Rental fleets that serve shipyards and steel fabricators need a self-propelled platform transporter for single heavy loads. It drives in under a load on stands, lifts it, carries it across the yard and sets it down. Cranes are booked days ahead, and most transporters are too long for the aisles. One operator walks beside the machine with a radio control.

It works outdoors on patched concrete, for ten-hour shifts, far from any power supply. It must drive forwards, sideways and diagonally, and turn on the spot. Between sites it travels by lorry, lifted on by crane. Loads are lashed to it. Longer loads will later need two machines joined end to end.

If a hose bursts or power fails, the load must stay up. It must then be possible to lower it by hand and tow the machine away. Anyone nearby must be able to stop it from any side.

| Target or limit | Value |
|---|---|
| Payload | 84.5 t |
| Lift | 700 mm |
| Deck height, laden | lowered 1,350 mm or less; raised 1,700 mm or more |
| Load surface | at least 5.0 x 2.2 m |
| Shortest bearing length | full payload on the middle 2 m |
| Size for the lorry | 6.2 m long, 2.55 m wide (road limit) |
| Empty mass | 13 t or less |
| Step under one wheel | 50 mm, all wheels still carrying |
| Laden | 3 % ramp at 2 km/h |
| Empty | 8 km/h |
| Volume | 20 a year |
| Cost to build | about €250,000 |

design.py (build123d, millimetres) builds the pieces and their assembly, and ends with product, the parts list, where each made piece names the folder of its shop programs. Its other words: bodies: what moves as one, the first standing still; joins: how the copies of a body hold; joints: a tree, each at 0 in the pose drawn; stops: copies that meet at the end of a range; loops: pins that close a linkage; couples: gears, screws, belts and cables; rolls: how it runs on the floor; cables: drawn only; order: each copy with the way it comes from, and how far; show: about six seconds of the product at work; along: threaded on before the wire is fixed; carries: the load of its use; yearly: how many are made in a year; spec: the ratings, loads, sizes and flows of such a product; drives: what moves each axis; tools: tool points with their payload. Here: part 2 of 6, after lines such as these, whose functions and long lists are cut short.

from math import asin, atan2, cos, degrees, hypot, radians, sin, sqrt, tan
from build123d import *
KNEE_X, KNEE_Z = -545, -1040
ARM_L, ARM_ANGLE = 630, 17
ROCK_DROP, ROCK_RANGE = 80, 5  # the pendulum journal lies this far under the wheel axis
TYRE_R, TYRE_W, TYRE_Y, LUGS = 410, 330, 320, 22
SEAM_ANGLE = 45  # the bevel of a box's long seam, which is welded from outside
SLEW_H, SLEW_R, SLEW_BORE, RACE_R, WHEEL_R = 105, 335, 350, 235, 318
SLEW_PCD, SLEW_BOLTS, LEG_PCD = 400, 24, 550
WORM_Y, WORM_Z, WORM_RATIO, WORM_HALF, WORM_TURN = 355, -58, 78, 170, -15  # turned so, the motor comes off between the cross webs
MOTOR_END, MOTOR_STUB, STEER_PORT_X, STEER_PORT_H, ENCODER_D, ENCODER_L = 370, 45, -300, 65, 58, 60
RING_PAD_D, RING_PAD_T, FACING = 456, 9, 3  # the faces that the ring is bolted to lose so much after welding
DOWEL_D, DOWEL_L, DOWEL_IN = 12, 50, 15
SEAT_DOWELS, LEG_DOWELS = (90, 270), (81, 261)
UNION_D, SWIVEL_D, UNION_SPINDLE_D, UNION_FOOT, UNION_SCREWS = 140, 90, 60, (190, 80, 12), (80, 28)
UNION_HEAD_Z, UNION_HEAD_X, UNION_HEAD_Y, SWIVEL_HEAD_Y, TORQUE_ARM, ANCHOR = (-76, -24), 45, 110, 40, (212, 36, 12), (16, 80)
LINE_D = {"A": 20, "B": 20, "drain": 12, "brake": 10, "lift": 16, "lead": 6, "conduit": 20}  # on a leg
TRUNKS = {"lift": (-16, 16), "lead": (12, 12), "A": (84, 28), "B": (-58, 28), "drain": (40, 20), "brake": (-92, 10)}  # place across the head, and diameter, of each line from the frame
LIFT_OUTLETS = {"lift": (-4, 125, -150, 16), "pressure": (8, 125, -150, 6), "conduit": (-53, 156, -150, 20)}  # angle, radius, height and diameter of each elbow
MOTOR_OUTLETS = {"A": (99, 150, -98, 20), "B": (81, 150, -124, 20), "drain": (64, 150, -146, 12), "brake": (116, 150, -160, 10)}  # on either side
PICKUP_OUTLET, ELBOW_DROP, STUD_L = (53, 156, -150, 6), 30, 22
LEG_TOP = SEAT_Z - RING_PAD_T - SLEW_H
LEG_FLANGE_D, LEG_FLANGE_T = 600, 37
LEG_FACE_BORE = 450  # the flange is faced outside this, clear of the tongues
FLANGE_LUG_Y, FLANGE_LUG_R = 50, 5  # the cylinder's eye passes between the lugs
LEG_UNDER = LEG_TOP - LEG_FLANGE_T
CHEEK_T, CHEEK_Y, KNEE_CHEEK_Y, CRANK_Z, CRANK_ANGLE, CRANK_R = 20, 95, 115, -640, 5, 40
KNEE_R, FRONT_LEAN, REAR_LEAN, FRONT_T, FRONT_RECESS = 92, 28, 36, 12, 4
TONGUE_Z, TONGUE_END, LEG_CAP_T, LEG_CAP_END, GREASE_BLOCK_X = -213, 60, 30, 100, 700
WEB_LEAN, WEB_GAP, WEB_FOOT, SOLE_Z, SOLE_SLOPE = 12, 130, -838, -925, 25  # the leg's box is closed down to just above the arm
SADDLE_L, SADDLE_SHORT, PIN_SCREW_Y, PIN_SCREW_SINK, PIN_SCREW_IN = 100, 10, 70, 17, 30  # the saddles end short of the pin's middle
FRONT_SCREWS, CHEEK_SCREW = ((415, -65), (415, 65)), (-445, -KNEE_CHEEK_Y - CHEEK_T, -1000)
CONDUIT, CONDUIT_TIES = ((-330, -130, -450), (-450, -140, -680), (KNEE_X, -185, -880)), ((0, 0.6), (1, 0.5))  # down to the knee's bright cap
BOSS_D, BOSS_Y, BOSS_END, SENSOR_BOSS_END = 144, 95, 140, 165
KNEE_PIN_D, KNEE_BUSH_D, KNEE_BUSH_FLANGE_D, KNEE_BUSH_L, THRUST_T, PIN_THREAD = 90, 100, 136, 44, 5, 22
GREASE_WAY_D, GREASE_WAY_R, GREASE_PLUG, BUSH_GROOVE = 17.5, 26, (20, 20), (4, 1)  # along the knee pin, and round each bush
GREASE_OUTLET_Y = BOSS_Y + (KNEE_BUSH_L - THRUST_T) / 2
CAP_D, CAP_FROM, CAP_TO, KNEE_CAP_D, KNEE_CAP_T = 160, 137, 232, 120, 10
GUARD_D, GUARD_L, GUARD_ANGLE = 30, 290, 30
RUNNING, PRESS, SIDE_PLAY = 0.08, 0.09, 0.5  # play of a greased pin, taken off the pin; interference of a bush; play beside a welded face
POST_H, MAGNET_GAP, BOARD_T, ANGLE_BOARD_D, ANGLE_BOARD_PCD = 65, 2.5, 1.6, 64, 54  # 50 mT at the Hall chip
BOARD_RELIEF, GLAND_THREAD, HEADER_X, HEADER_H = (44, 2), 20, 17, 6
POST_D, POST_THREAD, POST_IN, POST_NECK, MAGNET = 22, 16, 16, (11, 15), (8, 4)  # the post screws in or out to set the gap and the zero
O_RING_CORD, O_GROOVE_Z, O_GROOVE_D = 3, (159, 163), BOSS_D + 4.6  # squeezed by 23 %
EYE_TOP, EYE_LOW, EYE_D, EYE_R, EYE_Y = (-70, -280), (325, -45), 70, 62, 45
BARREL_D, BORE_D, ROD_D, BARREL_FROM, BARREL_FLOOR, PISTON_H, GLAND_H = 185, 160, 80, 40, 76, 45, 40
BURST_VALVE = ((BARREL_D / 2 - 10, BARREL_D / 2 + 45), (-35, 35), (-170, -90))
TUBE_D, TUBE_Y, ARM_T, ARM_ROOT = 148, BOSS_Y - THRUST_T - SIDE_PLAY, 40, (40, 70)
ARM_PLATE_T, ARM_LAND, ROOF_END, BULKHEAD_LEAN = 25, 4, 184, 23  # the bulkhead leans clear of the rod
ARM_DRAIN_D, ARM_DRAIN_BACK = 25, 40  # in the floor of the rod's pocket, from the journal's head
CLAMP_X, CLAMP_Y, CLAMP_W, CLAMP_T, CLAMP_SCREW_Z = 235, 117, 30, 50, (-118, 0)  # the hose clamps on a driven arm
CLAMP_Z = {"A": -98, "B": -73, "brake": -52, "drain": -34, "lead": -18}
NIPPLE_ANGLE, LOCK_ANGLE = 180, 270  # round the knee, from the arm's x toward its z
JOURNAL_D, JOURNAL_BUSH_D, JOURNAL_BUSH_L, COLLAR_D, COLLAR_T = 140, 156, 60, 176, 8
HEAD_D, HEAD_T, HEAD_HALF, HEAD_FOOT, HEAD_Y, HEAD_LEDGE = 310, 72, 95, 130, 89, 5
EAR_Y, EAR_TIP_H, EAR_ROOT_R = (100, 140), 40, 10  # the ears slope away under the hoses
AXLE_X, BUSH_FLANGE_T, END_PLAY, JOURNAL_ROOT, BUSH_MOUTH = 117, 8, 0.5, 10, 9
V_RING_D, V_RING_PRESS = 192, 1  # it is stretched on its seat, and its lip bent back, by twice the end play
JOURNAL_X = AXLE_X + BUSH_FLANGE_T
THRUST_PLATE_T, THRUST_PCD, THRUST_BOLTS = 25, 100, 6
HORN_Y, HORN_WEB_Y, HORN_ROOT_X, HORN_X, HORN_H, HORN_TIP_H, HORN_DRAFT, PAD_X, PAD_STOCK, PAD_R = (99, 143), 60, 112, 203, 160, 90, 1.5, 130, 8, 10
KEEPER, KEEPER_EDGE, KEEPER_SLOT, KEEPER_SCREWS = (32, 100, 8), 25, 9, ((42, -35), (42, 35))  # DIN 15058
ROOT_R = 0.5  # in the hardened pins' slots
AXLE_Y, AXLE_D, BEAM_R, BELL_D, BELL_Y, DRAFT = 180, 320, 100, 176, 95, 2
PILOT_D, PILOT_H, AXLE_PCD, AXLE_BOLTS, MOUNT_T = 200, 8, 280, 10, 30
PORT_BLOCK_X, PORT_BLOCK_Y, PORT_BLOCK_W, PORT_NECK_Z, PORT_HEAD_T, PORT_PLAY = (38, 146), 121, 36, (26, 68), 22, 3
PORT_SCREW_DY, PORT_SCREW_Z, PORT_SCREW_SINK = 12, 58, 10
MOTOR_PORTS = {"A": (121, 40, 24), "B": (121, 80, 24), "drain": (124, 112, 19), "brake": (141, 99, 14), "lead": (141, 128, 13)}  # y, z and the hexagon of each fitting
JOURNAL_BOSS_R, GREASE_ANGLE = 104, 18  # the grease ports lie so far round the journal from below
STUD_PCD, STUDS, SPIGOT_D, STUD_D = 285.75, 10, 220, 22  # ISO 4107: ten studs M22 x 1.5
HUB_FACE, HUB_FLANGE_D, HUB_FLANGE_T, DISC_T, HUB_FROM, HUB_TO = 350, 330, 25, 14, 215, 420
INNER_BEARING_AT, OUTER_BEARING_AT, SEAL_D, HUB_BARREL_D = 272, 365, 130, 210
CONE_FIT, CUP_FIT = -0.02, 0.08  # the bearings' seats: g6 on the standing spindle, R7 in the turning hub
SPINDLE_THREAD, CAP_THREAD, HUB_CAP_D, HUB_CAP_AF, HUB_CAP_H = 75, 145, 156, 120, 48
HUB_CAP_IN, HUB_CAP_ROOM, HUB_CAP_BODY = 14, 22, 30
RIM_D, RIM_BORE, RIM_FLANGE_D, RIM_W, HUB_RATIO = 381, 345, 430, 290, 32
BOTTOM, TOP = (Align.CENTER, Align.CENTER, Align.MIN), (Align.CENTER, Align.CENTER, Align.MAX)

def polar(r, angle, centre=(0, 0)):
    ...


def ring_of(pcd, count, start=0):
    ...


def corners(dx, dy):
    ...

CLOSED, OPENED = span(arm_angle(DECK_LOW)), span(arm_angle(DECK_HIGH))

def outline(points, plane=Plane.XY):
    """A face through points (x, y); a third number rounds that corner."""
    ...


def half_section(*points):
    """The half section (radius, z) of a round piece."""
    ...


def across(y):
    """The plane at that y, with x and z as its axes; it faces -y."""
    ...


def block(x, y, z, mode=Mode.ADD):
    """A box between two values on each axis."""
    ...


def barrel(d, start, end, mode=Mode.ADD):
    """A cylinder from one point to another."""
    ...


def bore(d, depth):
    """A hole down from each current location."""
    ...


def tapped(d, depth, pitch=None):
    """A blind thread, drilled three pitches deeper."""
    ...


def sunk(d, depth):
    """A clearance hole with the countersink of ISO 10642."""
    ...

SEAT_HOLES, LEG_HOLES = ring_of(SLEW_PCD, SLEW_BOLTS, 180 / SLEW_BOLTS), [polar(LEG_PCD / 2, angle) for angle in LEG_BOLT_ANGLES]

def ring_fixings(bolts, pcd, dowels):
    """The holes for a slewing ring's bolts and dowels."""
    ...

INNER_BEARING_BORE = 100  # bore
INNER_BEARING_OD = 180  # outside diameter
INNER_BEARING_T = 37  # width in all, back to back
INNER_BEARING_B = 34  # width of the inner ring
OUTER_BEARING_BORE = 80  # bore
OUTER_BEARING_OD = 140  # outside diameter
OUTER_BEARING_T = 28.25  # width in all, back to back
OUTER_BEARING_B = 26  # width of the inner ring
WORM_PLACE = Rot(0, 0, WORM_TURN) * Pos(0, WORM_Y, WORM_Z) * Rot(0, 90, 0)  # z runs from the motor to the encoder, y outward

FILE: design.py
def make_slew_housing():
    with BuildPart() as housing:
        revolve(half_section((SLEW_BORE / 2, 0), (SLEW_R, 0), (SLEW_R, 10 - SLEW_H), (WHEEL_R + 4, 10 - SLEW_H), (WHEEL_R + 4, -15), (RACE_R - 1, -15),
                             (RACE_R - 1, 10 - SLEW_H), (SLEW_BORE / 2, 10 - SLEW_H)), Axis.Z)
        with Locations((0, 0, WORM_Z)):
            Torus(RACE_R, 14)  # the row of balls
        on_worm = lambda x: (WORM_PLACE * Pos(0, 0, x)).position
        barrel(114, on_worm(-WORM_HALF), on_worm(WORM_HALF))
        barrel(76, on_worm(-WORM_HALF), on_worm(WORM_HALF - 15), Mode.SUBTRACT)
        barrel(10.1, on_worm(0), on_worm(WORM_HALF), Mode.SUBTRACT)
        revolve(half_section((RACE_R + 20, -15), (WHEEL_R + 4, -15), (WHEEL_R + 4, -130), (RACE_R + 20, -130)), Axis.Z, mode=Mode.SUBTRACT)
        with Locations(*SEAT_HOLES):
            bore(20, 40)
        with Locations(*[polar(SLEW_PCD / 2, angle) for angle in SEAT_DOWELS]):
            bore(DOWEL_D, DOWEL_IN + 5)
    return housing.part


def make_slew_wheel():
    with BuildPart() as wheel:
        revolve(half_section((RACE_R + 1, -17), (WHEEL_R, -17), (WHEEL_R, 10 - SLEW_H), (LEG_FLANGE_D / 2, 10 - SLEW_H), (LEG_FLANGE_D / 2, -SLEW_H), (RACE_R + 1, -SLEW_H)), Axis.Z)
        with Locations((0, 0, WORM_Z)):
            Torus(RACE_R, 14.05, mode=Mode.SUBTRACT)
        with Locations(*[(x, y, 40 - SLEW_H) for x, y in LEG_HOLES]):
            bore(20, 40)
        with Locations(*[(*polar(LEG_PCD / 2, angle), DOWEL_IN + 5 - SLEW_H) for angle in LEG_DOWELS]):
            bore(DOWEL_D, DOWEL_IN + 5)
    return wheel.part


def make_slew_worm():
    stub, seat, tip = -WORM_HALF - MOTOR_STUB, WORM_HALF - 15.1, WORM_HALF + 12
    with BuildPart() as worm:
        revolve(half_section((0, stub), (16, stub), (16, 5 - WORM_HALF), (37.95, 5 - WORM_HALF), (37.95, 45 - WORM_HALF), (24, 45 - WORM_HALF), (24, -75), (36, -65), (36, 65), (24, 75),
                             (24, seat - 40), (37.95, seat - 40), (37.95, seat), (5, seat), (5, tip), (0, tip)), Axis.Z)
    return worm.part


def make_steer_motor():
    face, stub = -WORM_HALF, -WORM_HALF - MOTOR_STUB - 0.1
    with BuildPart() as motor:
        revolve(half_section((16.05, face), (56, face), (56, face - 18), (44, face - 18), (44, stub), (55, stub), (55, 10 - MOTOR_END), (45, -MOTOR_END), (0, -MOTOR_END), (0, stub), (16.05, stub)), Axis.Z)
        block((-34, 34), (0, STEER_PORT_H), (STEER_PORT_X - 38, STEER_PORT_X + 38))  # load-holding valves; their ports face the spine
    return motor.part


def make_steering_encoder():
    with BuildPart() as encoder:
        revolve(half_section((5.05, WORM_HALF), (ENCODER_D / 2, WORM_HALF), (ENCODER_D / 2, WORM_HALF + ENCODER_L, 3), (0, WORM_HALF + ENCODER_L), (0, WORM_HALF + 13), (5.05, WORM_HALF + 13)), Axis.Z)
        barrel(12, (0, 0, WORM_HALF + 40), (0, ENCODER_D / 2 + 14, WORM_HALF + 40))  # keyed M12 socket
    return encoder.part


# ---------------------------------------------------------------- Rotary unions, about the steering axis

LEG_CAP_TOP, UNION_PORT_Z, UNION_HOLES = TONGUE_Z + LEG_CAP_T, sum(UNION_HEAD_Z) / 2, corners(*UNION_SCREWS)


def on_side(outlet, side):
    angle, *rest = outlet
    return side * angle, *rest


def outlet_end(outlet):
    """Where an elbow's hose starts, downward."""
    angle, r, z, _ = outlet
    return *polar(r, angle), z - ELBOW_DROP


def union_body(d, outlets):
    """Turns with the leg. It has a ring channel for each line; a travel line has an outlet on either side, for the two wheel motors."""
    with BuildPart() as body:
        with Locations((0, 0, LEG_CAP_TOP)):
            Box(*UNION_FOOT, align=BOTTOM)
            fillet(body.edges().filter_by(Axis.Z), 12)
            Cylinder(d / 2, UNION_HEAD_Z[0] - LEG_CAP_TOP - 0.1, align=BOTTOM)
        for angle, r, z, line_d in outlets:
            barrel(line_d + 4, (0, 0, z), (*polar(r, angle), z))
            barrel(line_d + 8, (*polar(r, angle), z + line_d / 2 + 4), (*polar(r, angle), z - ELBOW_DROP))
        barrel(UNION_SPINDLE_D, (0, 0, LEG_CAP_TOP + 5), (0, 0, 0), Mode.SUBTRACT)
        with Locations(*[(x, y, LEG_CAP_TOP + UNION_FOOT[2]) for x, y in UNION_HOLES]):
            bore(11, UNION_FOOT[2])
    return body.part


def union_head(half, lines):
    """Stands still: its forked arm lies round a pin in the seat, and puts no side load on the seals. The slip ring lies in its spindle."""
    (reach, width, t), foot = TORQUE_ARM, UNION_HEAD_Z[0]
    with BuildPart() as head:
        block((-UNION_HEAD_X, UNION_HEAD_X), (-half, half), UNION_HEAD_Z)
        fillet(head.edges().filter_by(Axis.Z), 2)
        barrel(UNION_SPINDLE_D - 0.1, (0, 0, LEG_CAP_TOP + 5.1), (0, 0, foot))
        with BuildSketch(Plane.XY.offset(foot)):
            Rectangle(reach, width, align=(Align.MAX, Align.CENTER))
            SlotCenterPoint((-reach, 0), (3 - SLEW_PCD / 2, 0), ANCHOR[0] + 0.1, mode=Mode.SUBTRACT)
        extrude(amount=t)
        for y, d in (TRUNKS[name] for name in lines):
            barrel(d + 6, (0, y, UNION_PORT_Z), (UNION_HEAD_X + STUD_L, y, UNION_PORT_Z))
    return head.part


def make_union_body():
    return union_body(UNION_D, [*LIFT_OUTLETS.values(), PICKUP_OUTLET, *[on_side(outlet, side) for outlet in MOTOR_OUTLETS.values() for side in (1, -1)]])


def make_union_head():
    return union_head(UNION_HEAD_Y, TRUNKS)


def make_swivel_body():
    return union_body(SWIVEL_D, LIFT_OUTLETS.values())


def make_swivel_head():
    return union_head(SWIVEL_HEAD_Y, ("lift", "lead"))


# ---------------------------------------------------------------- Leg: one weldment, about the steering axis

CRANK_RUN = (KNEE_CHEEK_Y - CHEEK_Y - (2 * CRANK_R + CHEEK_T) * (1 - cos(radians(CRANK_ANGLE)))) / sin(radians(CRANK_ANGLE))
CRANK_END = CRANK_Z - CRANK_RUN * cos(radians(CRANK_ANGLE)) - (2 * CRANK_R + CHEEK_T) * sin(radians(CRANK_ANGLE))
FRONT_TANGENT, REAR_TANGENT = polar(KNEE_R, 180 - FRONT_LEAN, (KNEE_X, KNEE_Z)), polar(KNEE_R, -REAR_LEAN, (KNEE_X, KNEE_Z))
WEB_FACE = Pos(EYE_TOP[0], 0, EYE_TOP[1]) * Rot(0, WEB_LEAN - 90, 0) * Pos(0, 0, WEB_GAP + FRONT_T)  # the web's face inside the box; x runs up the slope
FRONT_FACE = Pos(FRONT_TANGENT[0], 0, FRONT_TANGENT[1]) * Rot(0, FRONT_LEAN - 90, 0) * Pos(0, 0, -FRONT_RECESS)  # x runs up the slope, z out of it


def front_x(z):
    return FRONT_TANGENT[0] + (z - FRONT_TANGENT[1]) * tan(radians(FRONT_LEAN))


def rear_x(z):
    return REAR_TANGENT[0] + (z - REAR_TANGENT[1]) * tan(radians(REAR_LEAN))


def cheek_y(z):
    """Half the room between the cheeks, along their crank."""
    kink = CRANK_Z - (CRANK_R + CHEEK_T) * tan(radians(CRANK_ANGLE / 2))
    return CHEEK_Y + max(0, kink - z) * tan(radians(CRANK_ANGLE))


TONGUE_X = EYE_TOP[0] - SADDLE_L / 2  # the front of tongues, saddles and cap
SOLE_FACE = Pos(front_x(SOLE_Z) + (FRONT_RECESS + FRONT_T) / cos(radians(FRONT_LEAN)), 0, SOLE_Z) * Rot(0, -SOLE_SLOPE, 0)  # its face inside the box; x runs up the slope


def make_leg_flange(faced=True):
    """Two lugs in its bore are welded all round to the fronts of tongues and saddles, and keep them from twisting. Faced for the slewing ring once the leg is welded"""
    with BuildPart() as flange:
        with BuildSketch(Plane.XY.offset(LEG_UNDER)) as plate:
            Circle(LEG_FLANGE_D / 2)
            Circle(SLEW_BORE / 2, mode=Mode.SUBTRACT)
            with Locations(*[(TONGUE_X, side * (FLANGE_LUG_Y + SLEW_BORE / 2) / 2) for side in (1, -1)]):
                Rectangle(SLEW_BORE / 2 + TONGUE_X, SLEW_BORE / 2 - FLANGE_LUG_Y, align=(Align.MAX, Align.CENTER))
            fillet(plate.vertices().filter_by(lambda corner: -SLEW_BORE / 2 < corner.X < 0), FLANGE_LUG_R)
        extrude(amount=LEG_FLANGE_T + FACING)
        if faced:
            with BuildSketch(Plane.XY.offset(LEG_TOP)):
                Circle(LEG_FLANGE_D / 2)
                Circle(LEG_FACE_BORE / 2, mode=Mode.SUBTRACT)
            extrude(amount=FACING, mode=Mode.SUBTRACT)
        ring_fixings(LEG_HOLES, LEG_PCD, LEG_DOWELS)
    return flange.part


def make_left_cheek():
    """Cranked outward under the tyres' tops; its tongue rises through the slewing ring to the cylinder's pin."""
    tail, tongue, waist = 270, (TONGUE_X, TONGUE_END), CRANK_Z + 120
    with BuildPart() as cheek:
        with BuildSketch(across(CHEEK_Y)):
            add(outline([(front_x(CRANK_Z), CRANK_Z), (rear_x(CRANK_Z), CRANK_Z), (rear_x(waist), waist, 400), (tail, LEG_UNDER - 50), (tail, LEG_UNDER),
                         (tongue[1], LEG_UNDER, 20), (tongue[1], TONGUE_Z), (tongue[0], TONGUE_Z), (tongue[0], LEG_UNDER), (front_x(LEG_UNDER), LEG_UNDER)]))
        extrude(amount=-CHEEK_T)
        revolve(cheek.faces().sort_by(Axis.Z)[0], Axis((0, CHEEK_Y + CHEEK_T + CRANK_R, CRANK_Z), (1, 0, 0)), CRANK_ANGLE)
        slant = Plane(Pos(0, CHEEK_Y + CHEEK_T + CRANK_R, CRANK_Z) * Rot(90 + CRANK_ANGLE, 0, 0)).offset(CRANK_R)
        extrude(outline([(front_x(CRANK_Z), 0), (front_x(CRANK_END), -CRANK_RUN), (rear_x(CRANK_END), -CRANK_RUN), (rear_x(CRANK_Z), 0)], slant), CHEEK_T, dir=slant.z_dir)
        with BuildSketch(across(KNEE_CHEEK_Y)):
            Polygon((front_x(CRANK_END), CRANK_END), FRONT_TANGENT, REAR_TANGENT, (rear_x(CRANK_END), CRANK_END), align=None)
            with Locations((KNEE_X, KNEE_Z)):
                Circle(KNEE_R)
                Circle(BOSS_D / 2 + 0.2, mode=Mode.SUBTRACT)
        foot = extrude(amount=-CHEEK_T)
        revolve(foot.faces().sort_by(Axis.Z)[-1], Axis((0, KNEE_CHEEK_Y - CRANK_R, CRANK_END), (1, 0, 0)), CRANK_ANGLE)
    return cheek.part


def make_right_cheek():
    with BuildPart() as cheek:
        add(mirror(make_left_cheek(), Plane.XZ, mode=Mode.PRIVATE))
        with Locations(Plane(CHEEK_SCREW, z_dir=(0, -1, 0))):
            bore(8, CHEEK_T)
    return cheek.part


def make_leg_front():
    up = lambda z: (z - FRONT_FACE.position.Z) / cos(radians(FRONT_LEAN))
    half = [(45, KNEE_CHEEK_Y), (up(CRANK_END), KNEE_CHEEK_Y), (up(CRANK_Z), CHEEK_Y), (up(LEG_UNDER) - 0.5, CHEEK_Y)]
    with BuildPart() as plate:
        extrude(outline(half + [(x, -y) for x, y in reversed(half)]), FRONT_T, dir=(0, 0, -1))
        with Locations((GREASE_BLOCK_X, 0), *FRONT_SCREWS):
            bore(8, FRONT_T)
    return plate.part


def make_leg_web():
    """Closes the leg's box in front of the cylinder, from the flange down to the sole"""
    up = lambda z: (z - WEB_FACE.position.Z) / cos(radians(WEB_LEAN))
    half = [(up(WEB_FOOT), cheek_y(WEB_FOOT)), (up(CRANK_Z - 3), CHEEK_Y), (up(LEG_UNDER), CHEEK_Y)]
    with BuildPart() as web:
        extrude(outline(half + [(x, -y) for x, y in reversed(half)]), FRONT_T, dir=(0, 0, -1))
    return web.part


def make_leg_sole():
    """Shuts the foot of the leg's box along the folded arm, so that the steering's torque doesn't twist the cheeks"""
    length = (WEB_FACE.inverse() * SOLE_FACE * Pos(0, 0, -FRONT_T)).position.Z / cos(radians(WEB_LEAN + SOLE_SLOPE))
    rise = sin(radians(SOLE_SLOPE))
    half = [(0, KNEE_CHEEK_Y), ((CRANK_END - SOLE_Z) / rise, KNEE_CHEEK_Y), (length, cheek_y(SOLE_Z + length * rise))]
    with BuildPart() as sole:
        extrude(outline(half + [(x, -y) for x, y in reversed(half)]), FRONT_T, dir=(0, 0, -1))
    return sole.part


def make_leg_cap():
    """Ties the tongues over the saddles, and carries the rotary union; two sunk screws draw the cylinder's pin up"""
    half = CHEEK_Y + CHEEK_T / 2
    with BuildPart() as cap:
        block((TONGUE_X, LEG_CAP_END), (-half, half), (TONGUE_Z, LEG_CAP_TOP))
        with Locations(*[(EYE_TOP[0], y, LEG_CAP_TOP) for y in (-PIN_SCREW_Y, PIN_SCREW_Y)]):
            CounterBoreHole(17.5 / 2, 13, PIN_SCREW_SINK)
        with Locations(*[(x, y, LEG_CAP_TOP) for x, y in UNION_HOLES]):
            bore(10, LEG_CAP_T)
    return cap.part


def make_eye_saddle():
    """The cylinder presses its pin up into two of them, and comes out downward with it; about the pin"""
    top, t = TONGUE_Z - EYE_TOP[1], CHEEK_Y - EYE_Y
    with BuildPart() as saddle:
        block((-SADDLE_L / 2, SADDLE_L / 2), (-t / 2, t / 2), (SADDLE_SHORT, top))
        barrel(EYE_D, (0, -t, 0), (0, t, 0), Mode.SUBTRACT)
        barrel(17.5, (0, 0, 0), (0, 0, top), Mode.SUBTRACT)
    return saddle.part


def sleeve(bore_d, d, z0, z1):
    with BuildPart() as part:
        revolve(half_section((bore_d / 2, z0), (d / 2, z0), (d / 2, z1), (bore_d / 2, z1)), Axis.Z)
        chamfer(part.edges().filter_by(GeomType.CIRCLE), 1)
    return part.part


def make_knee_boss():
    return sleeve(KNEE_BUSH_D, BOSS_D, BOSS_Y, BOSS_END)


def make_sensor_boss():
    return sleeve(KNEE_BUSH_D, BOSS_D, BOSS_Y, SENSOR_BOSS_END)


def bush(bore_d, d, length, flange_d, flange_t, mouth=1):
    """The flange lies under z = 0. The bore closes to bore_d as the bush is pressed in."""
    r, outer = (bore_d + PRESS) / 2, (d + PRESS) / 2
    with BuildPart() as part:
        revolve(half_section((r + mouth, -flange_t), (flange_d / 2, -flange_t), (flange_d / 2, 0), (outer, 0), (outer, length - 2), (outer - 0.7, length),
                             (r + 1, length), (r, length - 1), (r, mouth - flange_t)), Axis.Z)
    return part.part


def make_knee_bush():
    """A groove leads the grease round its middle"""
    (width, depth), middle = BUSH_GROOVE, GREASE_OUTLET_Y - BOSS_Y
    with BuildPart() as part:
        add(bush(KNEE_PIN_D, KNEE_BUSH_D, KNEE_BUSH_L, KNEE_BUSH_FLANGE_D, THRUST_T))
        barrel(KNEE_PIN_D + 2 * depth, (0, 0, middle - width / 2), (0, 0, middle + width / 2), Mode.SUBTRACT)
    return part.part


def make_guard_tube():
    with BuildPart() as tube:
        with BuildSketch(Plane.YZ):
            Circle(GUARD_D / 2)
            Circle(GUARD_D / 2 - 2, mode=Mode.SUBTRACT)
        extrude(amount=GUARD_L / 2, both=True)
    return tube.part


# ---------------------------------------------------------------- Knee angle sensors

PIN_END = BOSS_END + 2 * SIDE_PLAY
CAP_LEDGE = PIN_END + POST_H + MAGNET_GAP + BOARD_T
CAP_SCREW_Z, CAP_SCREW_ANGLES, CONDUIT_Z, SPANNER_R, SPANNER_HOLE = 152, (30, 150, 270), -CONDUIT[-1][1], 68, (5, 8)


def board_seat(z):
    """A relief under the angle board, and the threads of its three screws, in a floor that faces -z."""
    with Locations(Pos(0, 0, z) * Rot(180, 0, 0)):
        bore(*BOARD_RELIEF)
        with Locations(*ring_of(ANGLE_BOARD_PCD, 3)):
            tapped(3, 6)


def make_sensor_cap():
    r = BOSS_D / 2 + 0.1
    with BuildPart() as cap:
        revolve(half_section((r + 1, CAP_FROM), (CAP_D / 2, CAP_FROM), (CAP_D / 2, CAP_TO - 2), (CAP_D / 2 - 2, CAP_TO), (0, CAP_TO), (0, CAP_LEDGE),
                             (r - 6, CAP_LEDGE), (r - 6, SENSOR_BOSS_END), (r, SENSOR_BOSS_END), (r, CAP_FROM + 1)), Axis.Z)
        barrel(O_GROOVE_D, (0, 0, O_GROOVE_Z[0]), (0, 0, O_GROOVE_Z[1]), Mode.SUBTRACT)
        board_seat(CAP_LEDGE)
        for angle in CAP_SCREW_ANGLES:
            barrel(8, (0, 0, CAP_SCREW_Z), (*polar(CAP_D, angle), CAP_SCREW_Z), Mode.SUBTRACT)
        barrel(GLAND_THREAD, (0, 0, CONDUIT_Z), (0, CAP_D, CONDUIT_Z), Mode.SUBTRACT)
        with Locations(*[(*polar(SPANNER_R, angle), CAP_TO) for angle in CAP_SCREW_ANGLES]):
            bore(*SPANNER_HOLE)  # a pin spanner turns the cap on its seal
    return cap.part


def make_cap_seal():
    with BuildPart() as seal:
        Torus((BOSS_D + O_RING_CORD) / 2, O_RING_CORD / 2)
    return seal.part


def make_conduit_gland():
    with BuildPart() as gland:
        with BuildSketch():
            RegularPolygon(13.5, 6, major_radius=False)
        extrude(amount=7)
        revolve(half_section((0, -10), (GLAND_THREAD / 2, -10), (GLAND_THREAD / 2, 0), (13, 0), (13, 26, 2), (11, 26), (11, 10), (0, 10)), Axis.Z)
        Hole(5)
    return gland.part


def make_magnet_post():
    r, thread, (neck, shoulder) = POST_D / 2, POST_THREAD / 2, POST_NECK
    with BuildPart() as post:
        revolve(half_section((0, -POST_IN), (thread - 1, -POST_IN), (thread, 1 - POST_IN), (thread, neck), (thread - 1.1, neck), (thread - 1.1, shoulder), (r, shoulder),
                             (r, POST_H - 1), (r - 1, POST_H), (0, POST_H)), Axis.Z)
        with Locations((0, 0, POST_H)):
            bore(MAGNET[0] + 0.1, MAGNET[1])
        barrel(5, (-r, 0, 2 * shoulder), (r, 0, 2 * shoulder), Mode.SUBTRACT)  # for a tommy bar
    return post.part


def make_magnet():
    with BuildPart() as magnet:
        Cylinder(MAGNET[0] / 2, MAGNET[1], align=BOTTOM)
    return magnet.part


def make_angle_board():
    with BuildPart() as board:
        Cylinder(ANGLE_BOARD_D / 2, BOARD_T, align=BOTTOM)
        with Locations(*ring_of(ANGLE_BOARD_PCD, 3)):
            Hole(1.6)
    return board.part


# ---------------------------------------------------------------- Lift cylinder, along z from each pin

PISTON_AT = CLOSED - BARREL_FLOOR  # the piston's crown, from the rod's pin


def eye(way):
    """An eye with its spherical bearing, and the neck that carries it."""
    barrel(2 * EYE_R, (0, -35, 0), (0, 35, 0))
    barrel(EYE_D + 22, (0, 0.5 - EYE_Y, 0), (0, EYE_Y - 0.5, 0))
    block((-50, 50), (-35, 35), (0, way * EYE_R))
    barrel(EYE_D, (0, -EYE_Y, 0), (0, EYE_Y, 0), Mode.SUBTRACT)


def make_cylinder_barrel():
    """Its eye is part of its base."""
    gland = PISTON_AT - PISTON_H - OPENED
    end = gland - GLAND_H
    with BuildPart() as case:
        revolve(half_section((0, -BARREL_FROM), (BARREL_D / 2 - 15, -BARREL_FROM), (BARREL_D / 2, -BARREL_FROM - 15), (BARREL_D / 2, end + 10), (BARREL_D / 2 - 10, end),
                             (ROD_D / 2 + 0.05, end), (ROD_D / 2 + 0.05, gland), (BORE_D / 2, gland), (BORE_D / 2, -BARREL_FLOOR), (0, -BARREL_FLOOR)), Axis.Z)
        eye(-1)
        block(*BURST_VALVE)  # with the pressure sensor
    return case.part


def make_cylinder_rod():
    with BuildPart() as rod:
        revolve(half_section((0, EYE_R - 5), (ROD_D / 2, EYE_R - 5), (ROD_D / 2, PISTON_AT - PISTON_H), (BORE_D / 2 - 0.05, PISTON_AT - PISTON_H),
                             (BORE_D / 2 - 0.05, PISTON_AT), (0, PISTON_AT)), Axis.Z)
        eye(1)
    return rod.part


ARM_Y = EYE_Y + ARM_T
TOP_PIN_END, ROD_PIN_END = CHEEK_Y - 1, ARM_Y + 16


def make_top_pin():
    """Tapped across for the two screws that hold it in its saddles"""
    r = (EYE_D - RUNNING) / 2
    with BuildPart() as pin:
        Cylinder(r, 2 * TOP_PIN_END)
        chamfer(pin.edges().filter_by(GeomType.CIRCLE), 1)
        with Locations(*[Plane((r, 0, z), z_dir=(1, 0, 0)) for z in (-PIN_SCREW_Y, PIN_SCREW_Y)]):
            tapped(16, PIN_SCREW_IN)
    return pin.part


def make_rod_pin():
    """Held by a keeper plate at each end"""
    with BuildPart() as pin:
        Cylinder((EYE_D - RUNNING) / 2, 2 * ROD_PIN_END)
        chamfer(pin.edges().filter_by(GeomType.CIRCLE), 1)
        with BuildSketch(Plane.XZ):
            with Locations(*[(KEEPER_EDGE + EYE_D / 2, side * (ARM_Y + KEEPER[2] / 2)) for side in (1, -1)]):
                RectangleRounded(EYE_D, KEEPER_SLOT, ROOT_R)
        extrude(amount=EYE_D, both=True, mode=Mode.SUBTRACT)
    return pin.part


def make_keeper_plate():
    with BuildPart() as plate:
        with BuildSketch():
            with Locations((KEEPER_EDGE + 0.1 + KEEPER[0] / 2, 0)):
                RectangleRounded(*KEEPER[:2], 5)
            with Locations(*KEEPER_SCREWS):
                Circle(5.5, mode=Mode.SUBTRACT)
        extrude(amount=KEEPER[2])
    return plate.part


# ---------------------------------------------------------------- Swing arm: one weldment

HEAD_X = ARM_L - JOURNAL_X - END_PLAY / 2 - COLLAR_T - HEAD_T
ARM_END_Z = (-ROCK_DROP - HEAD_FOOT + HEAD_LEDGE, -ROCK_DROP + HEAD_HALF - HEAD_LEDGE)
BELLY_SLOPE = degrees(atan2(-ARM_ROOT[1] - ARM_END_Z[0], HEAD_X - ARM_ROOT[0]))
FLOOR_DROP = ARM_ROOT[1] * cos(radians(BELLY_SLOPE)) - ARM_ROOT[0] * sin(radians(BELLY_SLOPE)) - ARM_PLATE_T  # of the floor's upper face, under the knee
FLOOR_ENDS = (sqrt((TUBE_D / 2) ** 2 - FLOOR_DROP**2), (HEAD_X + FLOOR_DROP * sin(radians(BELLY_SLOPE))) / cos(radians(BELLY_SLOPE)))
ROOF_Z = ARM_ROOT[1] - ARM_PLATE_T
ROOF_X = sqrt((TUBE_D / 2) ** 2 - ROOF_Z**2)
BULKHEAD_L = (ROOF_END * sin(radians(BELLY_SLOPE)) + ROOF_Z * cos(radians(BELLY_SLOPE)) + FLOOR_DROP) / cos(radians(BELLY_SLOPE + BULKHEAD_LEAN))
LOCK_D, LOCK_DEPTH = 21.5, 10
THRUST_HOLES = ring_of(THRUST_PCD, THRUST_BOLTS, 180 / THRUST_BOLTS)
HEAD_SIDE = [(-HEAD_HALF, EAR_Y[0]), (-EAR_TIP_H, EAR_Y[1]), (0, EAR_Y[1]), (0, HEAD_Y, EAR_ROOT_R), (HEAD_FOOT, HEAD_Y)]
HEAD_OUTLINE = HEAD_SIDE + [(x, -y, *r) for x, y, *r in reversed(HEAD_SIDE)]


def make_arm_tube():
    with BuildPart() as tube:
        add(sleeve(KNEE_PIN_D, TUBE_D, -TUBE_Y, TUBE_Y))
        barrel(20, (0, 0, 0), (*polar(TUBE_D, LOCK_ANGLE), 0), Mode.SUBTRACT)
        barrel(5, (0, 0, 0), (*polar(TUBE_D, NIPPLE_ANGLE), 0), Mode.SUBTRACT)
        with Locations(Plane((*polar(TUBE_D / 2, NIPPLE_ANGLE), 0), z_dir=polar(1, NIPPLE_ANGLE))):
            tapped(10, 10, 1)
    return tube.part


def arm_side_blank():
    x, z = ARM_ROOT
    with BuildPart() as side:
        with BuildSketch(Plane.XZ):
            add(outline([(x, z), (x, -z), (HEAD_X, ARM_END_Z[0]), (HEAD_X, ARM_END_Z[1]), (EYE_LOW[0], z, 150)]))
            Circle(TUBE_D / 2, mode=Mode.SUBTRACT)
            with Locations(EYE_LOW):
                Circle(EYE_D / 2, mode=Mode.SUBTRACT)
                with Locations(*KEEPER_SCREWS):
                    Circle(5, mode=Mode.SUBTRACT)
            with Locations(*[(CLAMP_X, z) for z in CLAMP_SCREW_Z]):
                Circle(4, mode=Mode.SUBTRACT)
        extrude(amount=ARM_T / 2, both=True)
    return side.part


def make_arm_side():
    """Bevelled from both faces, so that its weld to the journal's head goes right through."""
    with BuildPart() as side:
        add(arm_side_blank())
        for face in (1, -1):
            extrude(outline([(HEAD_X, face * ARM_LAND / 2), (HEAD_X, face * (ARM_LAND / 2 + ARM_T)), (HEAD_X - ARM_T, face * (ARM_LAND / 2 + ARM_T))]), ARM_L, both=True, mode=Mode.SUBTRACT)
    return side.part


def arm_plate(length, bevel):
    """Floor, bulkhead and roof close the arm's box against the stops' torque. They lie flush between the sides, with z outward, and their seams are bevelled to the root"""
    outer = EYE_Y - (ARM_PLATE_T - ARM_LAND) * tan(radians(bevel))
    half = [(EYE_Y, 0), (EYE_Y, ARM_LAND), (outer, ARM_PLATE_T)]
    with BuildPart() as plate:
        extrude(outline(half + [(-y, z) for y, z in reversed(half)], Plane.YZ), length, dir=(1, 0, 0))
    return plate.part


def make_arm_floor(bevel=SEAM_ANGLE):
    """Water and grit leave the rod's pocket at its low end"""
    length = FLOOR_ENDS[1] - FLOOR_ENDS[0]
    with BuildPart() as floor:
        add(arm_plate(length, bevel))
        with Locations((length - ARM_DRAIN_BACK, 0, ARM_PLATE_T)):
            bore(ARM_DRAIN_D, ARM_PLATE_T)
    return floor.part


def make_arm_bulkhead(bevel=SEAM_ANGLE):
    return arm_plate(BULKHEAD_L, bevel)


def make_arm_roof(bevel=SEAM_ANGLE):
    return arm_plate(ROOF_END - ROOF_X, bevel)


def make_hose_clamp():
    """Holds a wheel motor's lines in a row against the arm's side, away from the tyre; about the row of lines in y"""
    with BuildPart() as clamp:
        block((-CLAMP_W / 2, CLAMP_W / 2), (ARM_Y - CLAMP_Y, ARM_Y - CLAMP_Y + CLAMP_T), (CLAMP_SCREW_Z[0] - 9, CLAMP_SCREW_Z[1] + 9))
        fillet(clamp.edges().filter_by(Axis.Y), 5)
        for name, z in CLAMP_Z.items():
            barrel(LINE_D[name], (-CLAMP_W, 0, z), (CLAMP_W, 0, z), Mode.SUBTRACT)
        for z in CLAMP_SCREW_Z:
            barrel(8.4, (0, -CLAMP_T, z), (0, CLAMP_T, z), Mode.SUBTRACT)
    return clamp.part


def journal_blank(stock=0):
    """stock is left on the journal until it is ground."""
    r, end, back = (JOURNAL_D - RUNNING) / 2 + stock, 2 * JOURNAL_X + END_PLAY, -COLLAR_T - HEAD_T
    with BuildPart() as blank:
        revolve(half_section((0, back), (HEAD_D / 2, back), (HEAD_D / 2, -COLLAR_T), (COLLAR_D / 2, -COLLAR_T, 1), (COLLAR_D / 2, 0), (r, 0, JOURNAL_ROOT), (r, end - 3 - 3 * stock), (r - stock - 1, end), (0, end)), Axis.Z)
    return blank.part


def make_journal():
    """One piece with the head that the arm's sides are welded to; the axle's horns stop under its ears. Along z from its collar, x downward"""
    with BuildPart() as journal:
        add(journal_blank())
        extrude(outline(HEAD_OUTLINE), HEAD_D, both=True, mode=Mode.INTERSECT)
        with Locations(*[(x, y, 2 * JOURNAL_X + END_PLAY) for x, y in THRUST_HOLES]):
            tapped(20, 35)
    return journal.part


def make_knee_pin():
    """A drilled way, plugged at both ends, leads the grease from the tube's nipple to the middle of each bush"""
    r = (KNEE_PIN_D - RUNNING) / 2
    with BuildPart() as pin:
        Cylinder(r, 2 * PIN_END)
        chamfer(pin.edges().filter_by(GeomType.CIRCLE), 2)
        with Locations(Plane((*polar(r, LOCK_ANGLE), 0), z_dir=polar(1, LOCK_ANGLE))):
            bore(LOCK_D, LOCK_DEPTH)
        fillet(pin.faces(Select.LAST).filter_by(GeomType.PLANE).edges(), ROOT_R)
        grease = polar(GREASE_WAY_R, NIPPLE_ANGLE)
        barrel(GREASE_WAY_D, (*grease, -PIN_END), (*grease, PIN_END), Mode.SUBTRACT)
        for end in (1, -1):
            with Locations(Plane((*grease, end * PIN_END), z_dir=(0, 0, end))):
                bore(GREASE_PLUG[0], GREASE_PLUG[1] + 5)
        for z in (-GREASE_OUTLET_Y, 0, GREASE_OUTLET_Y):
            barrel(6, (*grease, z), (*polar(r + 1, NIPPLE_ANGLE), z), Mode.SUBTRACT)
        with Locations((0, 0, PIN_END)):
            tapped(POST_THREAD, PIN_THREAD, 1.5)
        with Locations(Pos(0, 0, -PIN_END) * Rot(180, 0, 0)):
            tapped(10, PIN_THREAD)
    return pin.part


def make_knee_cap():
    with BuildPart() as cap:
        Cylinder(KNEE_CAP_D / 2, KNEE_CAP_T, align=BOTTOM)
        chamfer(cap.edges().sort_by(Axis.Z)[-1], 2)
        with Locations((0, 0, KNEE_CAP_T)):
            sunk(10, KNEE_CAP_T)
    return cap.part


def make_thrust_plate():
    """Holds the axle on its journal, and takes no torque"""
    with BuildPart() as plate:
        with BuildSketch():
            Circle(COLLAR_D / 2)
            with Locations(*THRUST_HOLES):
                Circle(10.5, mode=Mode.SUBTRACT)
        extrude(amount=THRUST_PLATE_T)
    return plate.part


# ---------------------------------------------------------------- Pendulum axle, about the middle of the wheel axis

GREASE_PORTS = {side: Pos(0, 0, -ROCK_DROP) * Rot(180 + side * GREASE_ANGLE, 0, 0) * Pos(0, 0, JOURNAL_BOSS_R) for side in (1, -1)}


PORT_SCREWS = [(PORT_BLOCK_Y + dy, PORT_SCREW_Z) for dy in (-PORT_SCREW_DY, PORT_SCREW_DY)]


def pad_z(y):
    """A stop pad lies radial to the journal, the pendulum's swing below level."""
    return -ROCK_DROP - y * tan(radians(ROCK_RANGE))

def pad_way(side):
    """The middles of the round ends of the cut that makes a stop pad, as (y, z)."""
    return [(side * y, pad_z(y) + PAD_R / cos(radians(ROCK_RANGE))) for y in (HORN_Y[0] - PAD_R, HORN_Y[1] - 2)]


def horn(side):
    """Reaches forward from the axle's parting, on a web, to under the journal's ear."""
    inner, outer, foot = *HORN_Y, -ROCK_DROP - HORN_H
    section = lambda y0, y1: outline([(side * y0, pad_z(y0) + PAD_STOCK), (side * y1, pad_z(y1) + PAD_STOCK), (side * y1, foot), (side * y0, foot)], Plane.YZ)
    with BuildPart() as part:
        extrude(section(inner, AXLE_Y - MOUNT_T / 2), HORN_X, dir=(-1, 0, 0), taper=HORN_DRAFT)
        barrel(AXLE_D - 4, (0, -AXLE_Y, 0), (0, AXLE_Y, 0), Mode.INTERSECT)  # fills the gap to the flange
        extrude(section(inner, outer), HORN_X, dir=(-1, 0, 0), taper=HORN_DRAFT)
        extrude(section(HORN_WEB_Y, outer), HORN_ROOT_X, dir=(-1, 0, 0), taper=HORN_DRAFT)
        extrude(outline([(-HORN_ROOT_X, foot), (-HORN_X, foot), (-HORN_X, -ROCK_DROP - HORN_TIP_H)], Plane.XZ), AXLE_Y, both=True, mode=Mode.SUBTRACT)
    return part.part


def axle_casting(stock=0):
    """The outside of the axle body, parted at x = 0, with stock on the faces of its journal boss."""
    neck, back = BELL_Y - 25, AXLE_Y - MOUNT_T
    with BuildPart() as body:
        flare = [(BEAM_R, neck, 60), (BEAM_R + 12, back - 12, 12), (AXLE_D / 2, back), (AXLE_D / 2, AXLE_Y), (0, AXLE_Y)]
        revolve(outline([(x, -y, *r) for x, y, *r in reversed(flare)] + flare), Axis.Y)
        with Locations(*[Plane((0, 0, -ROCK_DROP), z_dir=(way, 0, 0)) for way in (1, -1)]):
            Cone(JOURNAL_BOSS_R, JOURNAL_BOSS_R - (AXLE_X + stock) * tan(radians(DRAFT)), AXLE_X + stock, align=BOTTOM)
        fillet(body.edges(Select.NEW), 8)
        add([horn(side) for side in (1, -1)])
        with BuildSketch(Plane.YZ.offset(-PORT_BLOCK_X[0])):  # windows for the motors' port blocks
            with Locations(*[(side * PORT_BLOCK_Y, sum(PORT_NECK_Z) / 2) for side in (1, -1)]):
                RectangleRounded(PORT_BLOCK_W + 2 * PORT_PLAY, PORT_NECK_Z[1] - PORT_NECK_Z[0] + 2 * PORT_PLAY, 2 * PORT_PLAY)
        extrude(amount=AXLE_D / 2 - PORT_BLOCK_X[0], dir=(-1, 0, 0), taper=-HORN_DRAFT, mode=Mode.SUBTRACT)
    return body.part


def axle_cores(reach=0):
    """The journal's bore, and the two motor bells with the passage between them; reach is the length of the core prints."""
    with BuildPart() as journal:
        barrel(JOURNAL_BUSH_D - 8, (-AXLE_X - reach, 0, -ROCK_DROP), (AXLE_X + reach, 0, -ROCK_DROP))
    with BuildPart() as bells:
        half = [(0, BELL_Y), (BELL_D / 2 - 6, BELL_Y, 12), (BELL_D / 2, AXLE_Y - 20), (BELL_D / 2, AXLE_Y + reach), (0, AXLE_Y + reach)]
        for side in (1, -1):
            revolve(outline([(x, side * y, *r) for x, y, *r in half]), Axis.Y)
        extrude(outline([(-68, 14, 10), (68, 14, 10), (52, 60, 30), (0, 78, 60), (-52, 60, 30)], Plane.XZ), AXLE_Y, both=True)
    return journal.part, bells.part


def spigot_bore(d, depth):
    """A bore with its lead-in."""
    bore(d, depth)
    Cone(d / 2, d / 2 + 1, 1, align=TOP, mode=Mode.SUBTRACT)


def make_axle_body():
    with BuildPart() as body:
        add(axle_casting())
        add(axle_cores(), mode=Mode.SUBTRACT)
        for side in (1, -1):
            with Locations(Plane((side * AXLE_X, 0, -ROCK_DROP), z_dir=(side, 0, 0))):
                spigot_bore(JOURNAL_BUSH_D, JOURNAL_BUSH_L + 2)
            with Locations(Rot(-90 * side, 0, 0) * Pos(0, 0, AXLE_Y)):
                spigot_bore(PILOT_D, PILOT_H + 2)
                with Locations(*ring_of(AXLE_PCD, AXLE_BOLTS, 180 / AXLE_BOLTS)):
                    tapped(16, 23)
        with BuildSketch(Plane.YZ.offset(-PAD_X)):  # the stop pads
            for start, end in (pad_way(side) for side in (1, -1)):
                SlotCenterPoint((Vector(start) + Vector(end)) / 2, end, 2 * PAD_R)
        extrude(amount=-HORN_X, mode=Mode.SUBTRACT)
        with Locations(*GREASE_PORTS.values()):  # into the room between the bushes
            tapped(10, 10, 1)
            bore(5, JOURNAL_BOSS_R - JOURNAL_D / 2)
    return body.part


def make_journal_bush():
    return bush(JOURNAL_D, JOURNAL_BUSH_D, JOURNAL_BUSH_L, COLLAR_D, BUSH_FLANGE_T, BUSH_MOUTH)


def make_journal_seal():
    """A V-ring on the collar or the thrust plate; its lip reaches over the bush's flange to the axle's face, on z = 0"""
    r, outer, back, root, tip = COLLAR_D / 2, V_RING_D / 2, BUSH_FLANGE_T + COLLAR_T, BUSH_FLANGE_T + END_PLAY, -V_RING_PRESS
    with BuildPart() as seal:
        revolve(half_section((r - V_RING_PRESS, back), (outer, back), (outer, back - 5), (r + 3.5, root), (outer, tip), (outer - 3, tip), (r, root), (r - V_RING_PRESS, root)), Axis.Z)
    return seal.part


def make_port_block(side=1):
    """Brings a wheel motor's ports out through the axle's window, to a 24 degree cone for each hose. Its head leans outward, clear of the cylinder."""
    (pad, face), (low, high), inner, outer = PORT_BLOCK_X, PORT_NECK_Z, PORT_BLOCK_Y - PORT_BLOCK_W / 2, PORT_BLOCK_Y + PORT_BLOCK_W / 2
    head = [(inner, low), (outer, low), (outer, high + 7), (outer + 7, high + 20), (outer + 10, high + 36), (outer + 10, 138), (outer - 9, 138), (inner + 9, 120), (inner, 92)]
    with BuildPart() as ports:
        block((-face, -pad), (side * inner, side * outer), PORT_NECK_Z)
        fillet(ports.edges().filter_by(Axis.X), PORT_PLAY)
        extrude(outline([(side * y, z, PORT_PLAY) for y, z in head], Plane.YZ.offset(-face)), PORT_HEAD_T, dir=(1, 0, 0))
        for name, (y, z, across_flats) in MOTOR_PORTS.items():
            with BuildSketch(Plane((-face, side * y, z), x_dir=(0, 1, 0), z_dir=(-1, 0, 0))):
                RegularPolygon(across_flats / 2, 6, major_radius=False)
            extrude(amount=8)
            barrel(LINE_D[name] + 2, (-face, side * y, z), (-face - STUD_L, side * y, z))
        with Locations(*[Plane((-face, side * y, z), z_dir=(-1, 0, 0)) for y, z in PORT_SCREWS]):
            bore(8.4, face - pad)
            bore(14, PORT_SCREW_SINK)
    return ports.part


# ---------------------------------------------------------------- Hubs and wheels, with z along the wheel axis

MOUNT_FACE, NUT_AT = AXLE_Y + MOUNT_T, OUTER_BEARING_AT + OUTER_BEARING_T
SPINDLE_END, SEAL_AT = NUT_AT + 24, HUB_FROM + 3
MOUNT_HOLES, STUD_HOLES = ring_of(AXLE_PCD, AXLE_BOLTS, 180 / AXLE_BOLTS), ring_of(STUD_PCD, STUDS)


def make_stub_axle(stock=0):
    """stock is left on the bearings' seats until they are ground"""
    inner, outer, pilot = (INNER_BEARING_BORE + CONE_FIT) / 2 + stock, (OUTER_BEARING_BORE + CONE_FIT) / 2 + stock, PILOT_D / 2 - 0.04
    shoulder, thread = INNER_BEARING_AT - INNER_BEARING_T, SPINDLE_THREAD / 2
    with BuildPart() as stub:
        revolve(half_section((0, AXLE_Y - PILOT_H), (pilot - 1, AXLE_Y - PILOT_H), (pilot, AXLE_Y - PILOT_H + 1), (pilot, AXLE_Y), (AXLE_D / 2, AXLE_Y), (AXLE_D / 2, MOUNT_FACE),
                             (SEAL_D / 2, MOUNT_FACE, 4), (SEAL_D / 2, shoulder - 2), (SEAL_D / 2 - 1, shoulder), (inner, shoulder, 2), (inner, INNER_BEARING_AT + 3),
                             (outer, OUTER_BEARING_AT - 5), (outer, NUT_AT - 6), (thread - 1.5, NUT_AT - 6), (thread - 1.5, NUT_AT), (thread, NUT_AT),
                             (thread, SPINDLE_END - 2), (thread - 2, SPINDLE_END), (0, SPINDLE_END)), Axis.Z)
        with Locations(*[(x, y, MOUNT_FACE) for x, y in MOUNT_HOLES]):
            bore(17.5, MOUNT_T)
    return stub.part


SPACER_ENDS = (INNER_BEARING_AT - INNER_BEARING_T + INNER_BEARING_B, OUTER_BEARING_AT + OUTER_BEARING_T - OUTER_BEARING_B)


def make_bearing_spacer():
    """The spindle's nut clamps both cones against it; it is faced to give its hub 0.05 to 0.1 of end play"""
    (z0, z1), inner, outer, wall, land = SPACER_ENDS, INNER_BEARING_BORE / 2 + 0.5, OUTER_BEARING_BORE / 2 + 0.5, 6.5, 7
    with BuildPart() as spacer:
        revolve(half_section((inner, z0), (inner + wall, z0), (inner + wall, z0 + land), (outer + wall, z1 - land), (outer + wall, z1), (outer, z1), (outer, z1 - land), (inner, z0 + land)), Axis.Z)
    return spacer.part


def make_idler_hub():
    inner, outer, flange = (INNER_BEARING_OD - CUP_FIT) / 2, (OUTER_BEARING_OD - CUP_FIT) / 2, HUB_FACE - HUB_FLANGE_T
    spigot, thread = SPIGOT_D / 2 - 0.1, CAP_THREAD / 2
    with BuildPart() as hub:
        revolve(half_section((inner + 1, HUB_FROM), (HUB_BARREL_D / 2, HUB_FROM), (HUB_BARREL_D / 2, flange, 8), (HUB_FLANGE_D / 2, flange), (HUB_FLANGE_D / 2, HUB_FACE), (spigot, HUB_FACE),
                             (spigot, HUB_FACE + 20), (spigot - 2, HUB_FACE + 22), (92, HUB_FACE + 22, 6), (84, HUB_TO), (thread, HUB_TO), (thread, HUB_TO - 16),
                             (thread + 0.5, HUB_TO - 16), (thread + 0.5, HUB_TO - 22), (outer, HUB_TO - 22), (outer, OUTER_BEARING_AT), (outer - 6, OUTER_BEARING_AT),
                             (outer - 6, flange), (inner - 8, INNER_BEARING_AT), (inner, INNER_BEARING_AT), (inner, HUB_FROM + 1)), Axis.Z)
        with Locations(*[(x, y, HUB_FACE) for x, y in STUD_HOLES]):
            bore(STUD_D + 1, HUB_FLANGE_T)
    return hub.part


def hub_cap_blank():
    thread, r, top = CAP_THREAD / 2, HUB_CAP_D / 2, HUB_CAP_D / 2 - 12
    with BuildPart() as cap:
        revolve(half_section((thread - 8, -HUB_CAP_IN), (thread - 1.5, -HUB_CAP_IN), (thread, 1.5 - HUB_CAP_IN), (thread, -4), (thread - 1.5, -4), (thread - 1.5, 0), (r, 0), (r, HUB_CAP_BODY - 8),
                             (r - 8, HUB_CAP_BODY), (top, HUB_CAP_BODY), (top, HUB_CAP_H), (0, HUB_CAP_H), (0, HUB_CAP_ROOM), (thread - 8, HUB_CAP_ROOM)), Axis.Z)
    return cap.part


def make_hub_cap():
    with BuildPart() as cap:
        add(hub_cap_blank())
        with BuildSketch(Plane.XY.offset(HUB_CAP_BODY)):
            Circle(HUB_CAP_D / 2)
            RegularPolygon(HUB_CAP_AF / 2, 8, major_radius=False, rotation=22.5, mode=Mode.SUBTRACT)
        extrude(amount=HUB_CAP_H, mode=Mode.SUBTRACT)
        with Locations((0, 0, HUB_CAP_H)):  # for the grease nipple
            tapped(10, 10, 1)
            bore(5, HUB_CAP_H)
    return cap.part


def make_hub_seal():
    with BuildPart() as seal:
        revolve(half_section((SEAL_D / 2 + 2, 0), (INNER_BEARING_OD / 2, 0), (INNER_BEARING_OD / 2, 12), (INNER_BEARING_OD / 2 - 3, 12), (INNER_BEARING_OD / 2 - 3, 3),
                             (SEAL_D / 2 + 5, 3), (SEAL_D / 2 + 4, 10), (SEAL_D / 2, 9)), Axis.Z)
    return seal.part


def make_spindle_nut():
    with BuildPart() as nut:
        with BuildSketch():
            Circle(49)
            Circle(SPINDLE_THREAD / 2, mode=Mode.SUBTRACT)
            with PolarLocations(49, 4):
                Rectangle(7, 8, mode=Mode.SUBTRACT)
        extrude(amount=18)
    return nut.part


STUD_TIP = HUB_FACE + DISC_T + 36


def make_wheel_stud():
    flange = HUB_FACE - HUB_FLANGE_T
    with BuildPart() as stud:
        revolve(half_section((0, flange - 8), (16, flange - 8), (16, flange), (STUD_D / 2 + 0.5, flange), (STUD_D / 2 + 0.5, HUB_FACE - 2), (STUD_D / 2, HUB_FACE),
                             (STUD_D / 2, STUD_TIP - 1), (STUD_D / 2 - 1, STUD_TIP), (0, STUD_TIP)), Axis.Z)
    return stud.part


def make_wheel_nut():
    with BuildPart() as nut:
        Cylinder(23, 8, align=BOTTOM)
        with BuildSketch():
            RegularPolygon(16, 6, major_radius=False)
        extrude(amount=27)
        Hole(STUD_D / 2)
    return nut.part


DRIVE_END = 462


def make_drive_spindle():
    """The wheel drive's fixed half: piston motor, brake and spindle"""
    with BuildPart() as case:
        revolve(half_section((0, BELL_Y + 8), (52, BELL_Y + 8), (52, 150), (82, 155), (82, AXLE_Y - PILOT_H), (PILOT_D / 2 - 0.04, AXLE_Y - PILOT_H), (PILOT_D / 2 - 0.04, AXLE_Y),
                             (AXLE_D / 2, AXLE_Y), (AXLE_D / 2, MOUNT_FACE), (85, MOUNT_FACE), (85, 345), (95, 345), (95, 360), (18.05, 360), (18.05, 300), (62, 300), (62, 170), (18.05, 170),
                             (18.05, 140), (0, 140)), Axis.Z)
        pad, port_cover = -PORT_BLOCK_X[0], (BELL_Y + 8, PORT_BLOCK_Y + PORT_BLOCK_W / 2 + 0.5)
        block((pad, 0), (-PORT_NECK_Z[1], PORT_NECK_Z[1]), port_cover)  # the port face takes its block on either hand
        block((pad, -BELL_D), (-BELL_D, BELL_D), port_cover, Mode.SUBTRACT)
        with Locations(*[Plane((pad, hand * z, y), z_dir=(-1, 0, 0)) for y, z in PORT_SCREWS for hand in (1, -1)]):
            bore(8, 16)
        with Locations(*[(x, y, MOUNT_FACE) for x, y in MOUNT_HOLES]):
            bore(17.5, MOUNT_T)
    return case.part


def make_drive_rotor():
    """Cylinder block, brake discs and sun wheel"""
    with BuildPart() as rotor:
        revolve(half_section((0, 140.1), (18, 140.1), (18, 172), (48, 172), (48, 250), (18, 250), (18, 265), (60, 265), (60, 295), (18, 295), (18, 375), (25, 375), (25, 435), (0, 435)), Axis.Z)
    return rotor.part


def make_drive_hub():
    flange, r = HUB_FACE - HUB_FLANGE_T, SPIGOT_D / 2 - 0.1
    with BuildPart() as hub:
        revolve(half_section((85.05, MOUNT_FACE + 2), (118, MOUNT_FACE + 2), (118, flange), (HUB_FLANGE_D / 2, flange), (HUB_FLANGE_D / 2, HUB_FACE), (r, HUB_FACE), (r, DRIVE_END - 8),
                             (r - 8, DRIVE_END), (0, DRIVE_END), (0, 440), (26, 440), (26, 370), (96, 370), (96, 344.9), (85.05, 344.9)), Axis.Z)
        with Locations(*[(x, y, HUB_FACE) for x, y in STUD_HOLES]):
            Cylinder(STUD_D / 2, STUD_TIP - HUB_FACE, align=BOTTOM)
        with Locations(*[(x, y, HUB_FACE) for x, y in MOUNT_HOLES]):
            bore(28, HUB_FLANGE_T)  # the key reaches the mounting screws through these
        with Locations((0, 0, DRIVE_END), (60, 0, DRIVE_END), (0, 60, DRIVE_END)):
            Cylinder(13, 5, align=BOTTOM)  # oil plugs
        with Locations(*[(x, y, DRIVE_END) for x, y in ring_of(176, 8, 22.5)]):
            Cylinder(7, 4, align=BOTTOM)
    return hub.part


def make_rim():
    z0, z1, r, seat, flange = TYRE_Y - RIM_W / 2, TYRE_Y + RIM_W / 2, RIM_BORE / 2, RIM_D / 2, RIM_FLANGE_D / 2
    with BuildPart() as rim:
        revolve(half_section((r, z0), (flange, z0, 6), (flange, z0 + 16), (seat, z0 + 16), (seat, z1 - 16), (flange, z1 - 16), (flange, z1 + 2, 8), (seat + 8, z1 + 2, 4), (seat + 4, z1 - 6),
                             (seat - 2, z1 - 6), (seat - 6, z1 + 4, 3), (r - 4, z1 + 4, 4), (r - 4, z1 - 14), (r + 8, z1 - 26), (r + 8, HUB_FACE + DISC_T), (SPIGOT_D / 2 + 0.2, HUB_FACE + DISC_T),
                             (SPIGOT_D / 2 + 0.2, HUB_FACE), (r + 8, HUB_FACE), (r + 8, z0 + 20)), Axis.Z)
        with Locations(*[(x, y, HUB_FACE + DISC_T) for x, y in STUD_HOLES]):
            bore(26, DISC_T)
    return rim.part


def make_tyre():
    """Solid, with two rows of staggered lugs; about its own middle."""
    w, seat, flange, bead = TYRE_W / 2, RIM_D / 2, RIM_FLANGE_D / 2 + 3, RIM_W / 2 - 16
    half = [(seat, bead), (flange, bead), (flange, w - 18), (262, w - 4), (284, w - 2), (286, w), (300, w), (TYRE_R - 14, w - 10, 14), (TYRE_R, w / 2, 400)]
    step = radians(360 / LUGS) * TYRE_R / 2
    cross = [(-16, w + 5), (-12, 112), (-46, 52), (-34, 22), (-16, 30), (-23, 52), (12, 106), (16, w + 5)]
    zigzag = [(-30, 28), (-22, 34), (step - 20, -28), (step - 28, -34)]
    with BuildPart() as tyre:
        revolve(half_section(*[(x, -z, *r) for x, z, *r in half], *reversed(half)), Axis.Z)
        grooves = []
        for shift, flip in ((0, 0), (180 / LUGS - 7, 180)):
            tread = Rot(0, 0, shift) * Rot(0, flip, 0) * Pos(0, -TYRE_R + 14, 0)
            grooves.append(extrude(outline(cross, Plane(tread * Rot(80, 0, 0))), 70, dir=(tread * Rot(80, 0, 0)).z_axis.direction, mode=Mode.PRIVATE))
        for shift, mirrored in ((0, 1), (180 / LUGS, -1)):
            tread = Rot(0, 0, shift) * Pos(0, -TYRE_R + 12, 0) * Rot(90, 0, 0)
            grooves.append(extrude(outline([(x, mirrored * y) for x, y in zigzag], Plane(tread)), 30, dir=tread.z_axis.direction, mode=Mode.PRIVATE))
        for groove in grooves:
            with PolarLocations(0, LUGS):
                add(groove, mode=Mode.SUBTRACT)
    return tyre.part


# ---------------------------------------------------------------- Standard fasteners: the bearing face on z = 0, the shank toward -z

HEX_BOLT = {8: (13, 5.3), 10: (16, 6.4), 12: (18, 7.5), 16: (24, 10), 20: (30, 12.5)}  # across flats, head height
KEY = {3: 2.5, 4: 3, 5: 4, 6: 5, 8: 6, 10: 8, 12: 10, 16: 14, 20: 17}


def key_socket(across_flats, top, depth):
    with BuildSketch(Plane.XY.offset(top)) as hexagon:
        RegularPolygon(across_flats / 2, 6, major_radius=False)
    extrude(hexagon.sketch, -depth, mode=Mode.SUBTRACT)


def make_hex_bolt(d, length):  # ISO 4017
    with BuildPart() as bolt:
        with BuildSketch():
            RegularPolygon(HEX_BOLT[d][0] / 2, 6, major_radius=False)
        extrude(amount=HEX_BOLT[d][1])
        Cylinder(d / 2, length, align=TOP)
    return bolt.part


def make_cap_screw(d, length):  # ISO 4762
    with BuildPart() as screw:
        Cylinder({3: 5.5, 4: 7, 5: 8.5, 6: 10, 8: 13, 10: 16, 12: 18, 16: 24, 20: 30}[d] / 2, d, align=BOTTOM)
        Cylinder(d / 2, length, align=TOP)
        key_socket(KEY[d], d, 0.55 * d)
    return screw.part


def make_button_screw(d, length):  # ISO 7380
    with BuildPart() as screw:
        revolve(half_section((0, -length), (d / 2, -length), (d / 2, 0), (0.875 * d, 0), (0.875 * d, 0.1 * d), (0.65 * d, 0.4 * d, 0.6 * d), (0.4 * d, 0.55 * d), (0, 0.55 * d)), Axis.Z)
        key_socket({6: 4, 8: 5}[d], 0.55 * d, 0.35 * d)
    return screw.part


def make_sunk_screw(d, length):  # ISO 10642
    with BuildPart() as screw:
        revolve(half_section((0, -length), (d / 2, -length), (d / 2, -0.62 * d), (1.12 * d, 0), (0, 0)), Axis.Z)
        key_socket({4: 2.5, 8: 5, 10: 6}[d], 0, 0.4 * d)
    return screw.part


def make_set_screw(d, length):  # ISO 4026
    with BuildPart() as screw:
        Cylinder(d / 2, length, align=TOP)
        key_socket(d / 2, 0, 0.5 * d)
    return screw.part
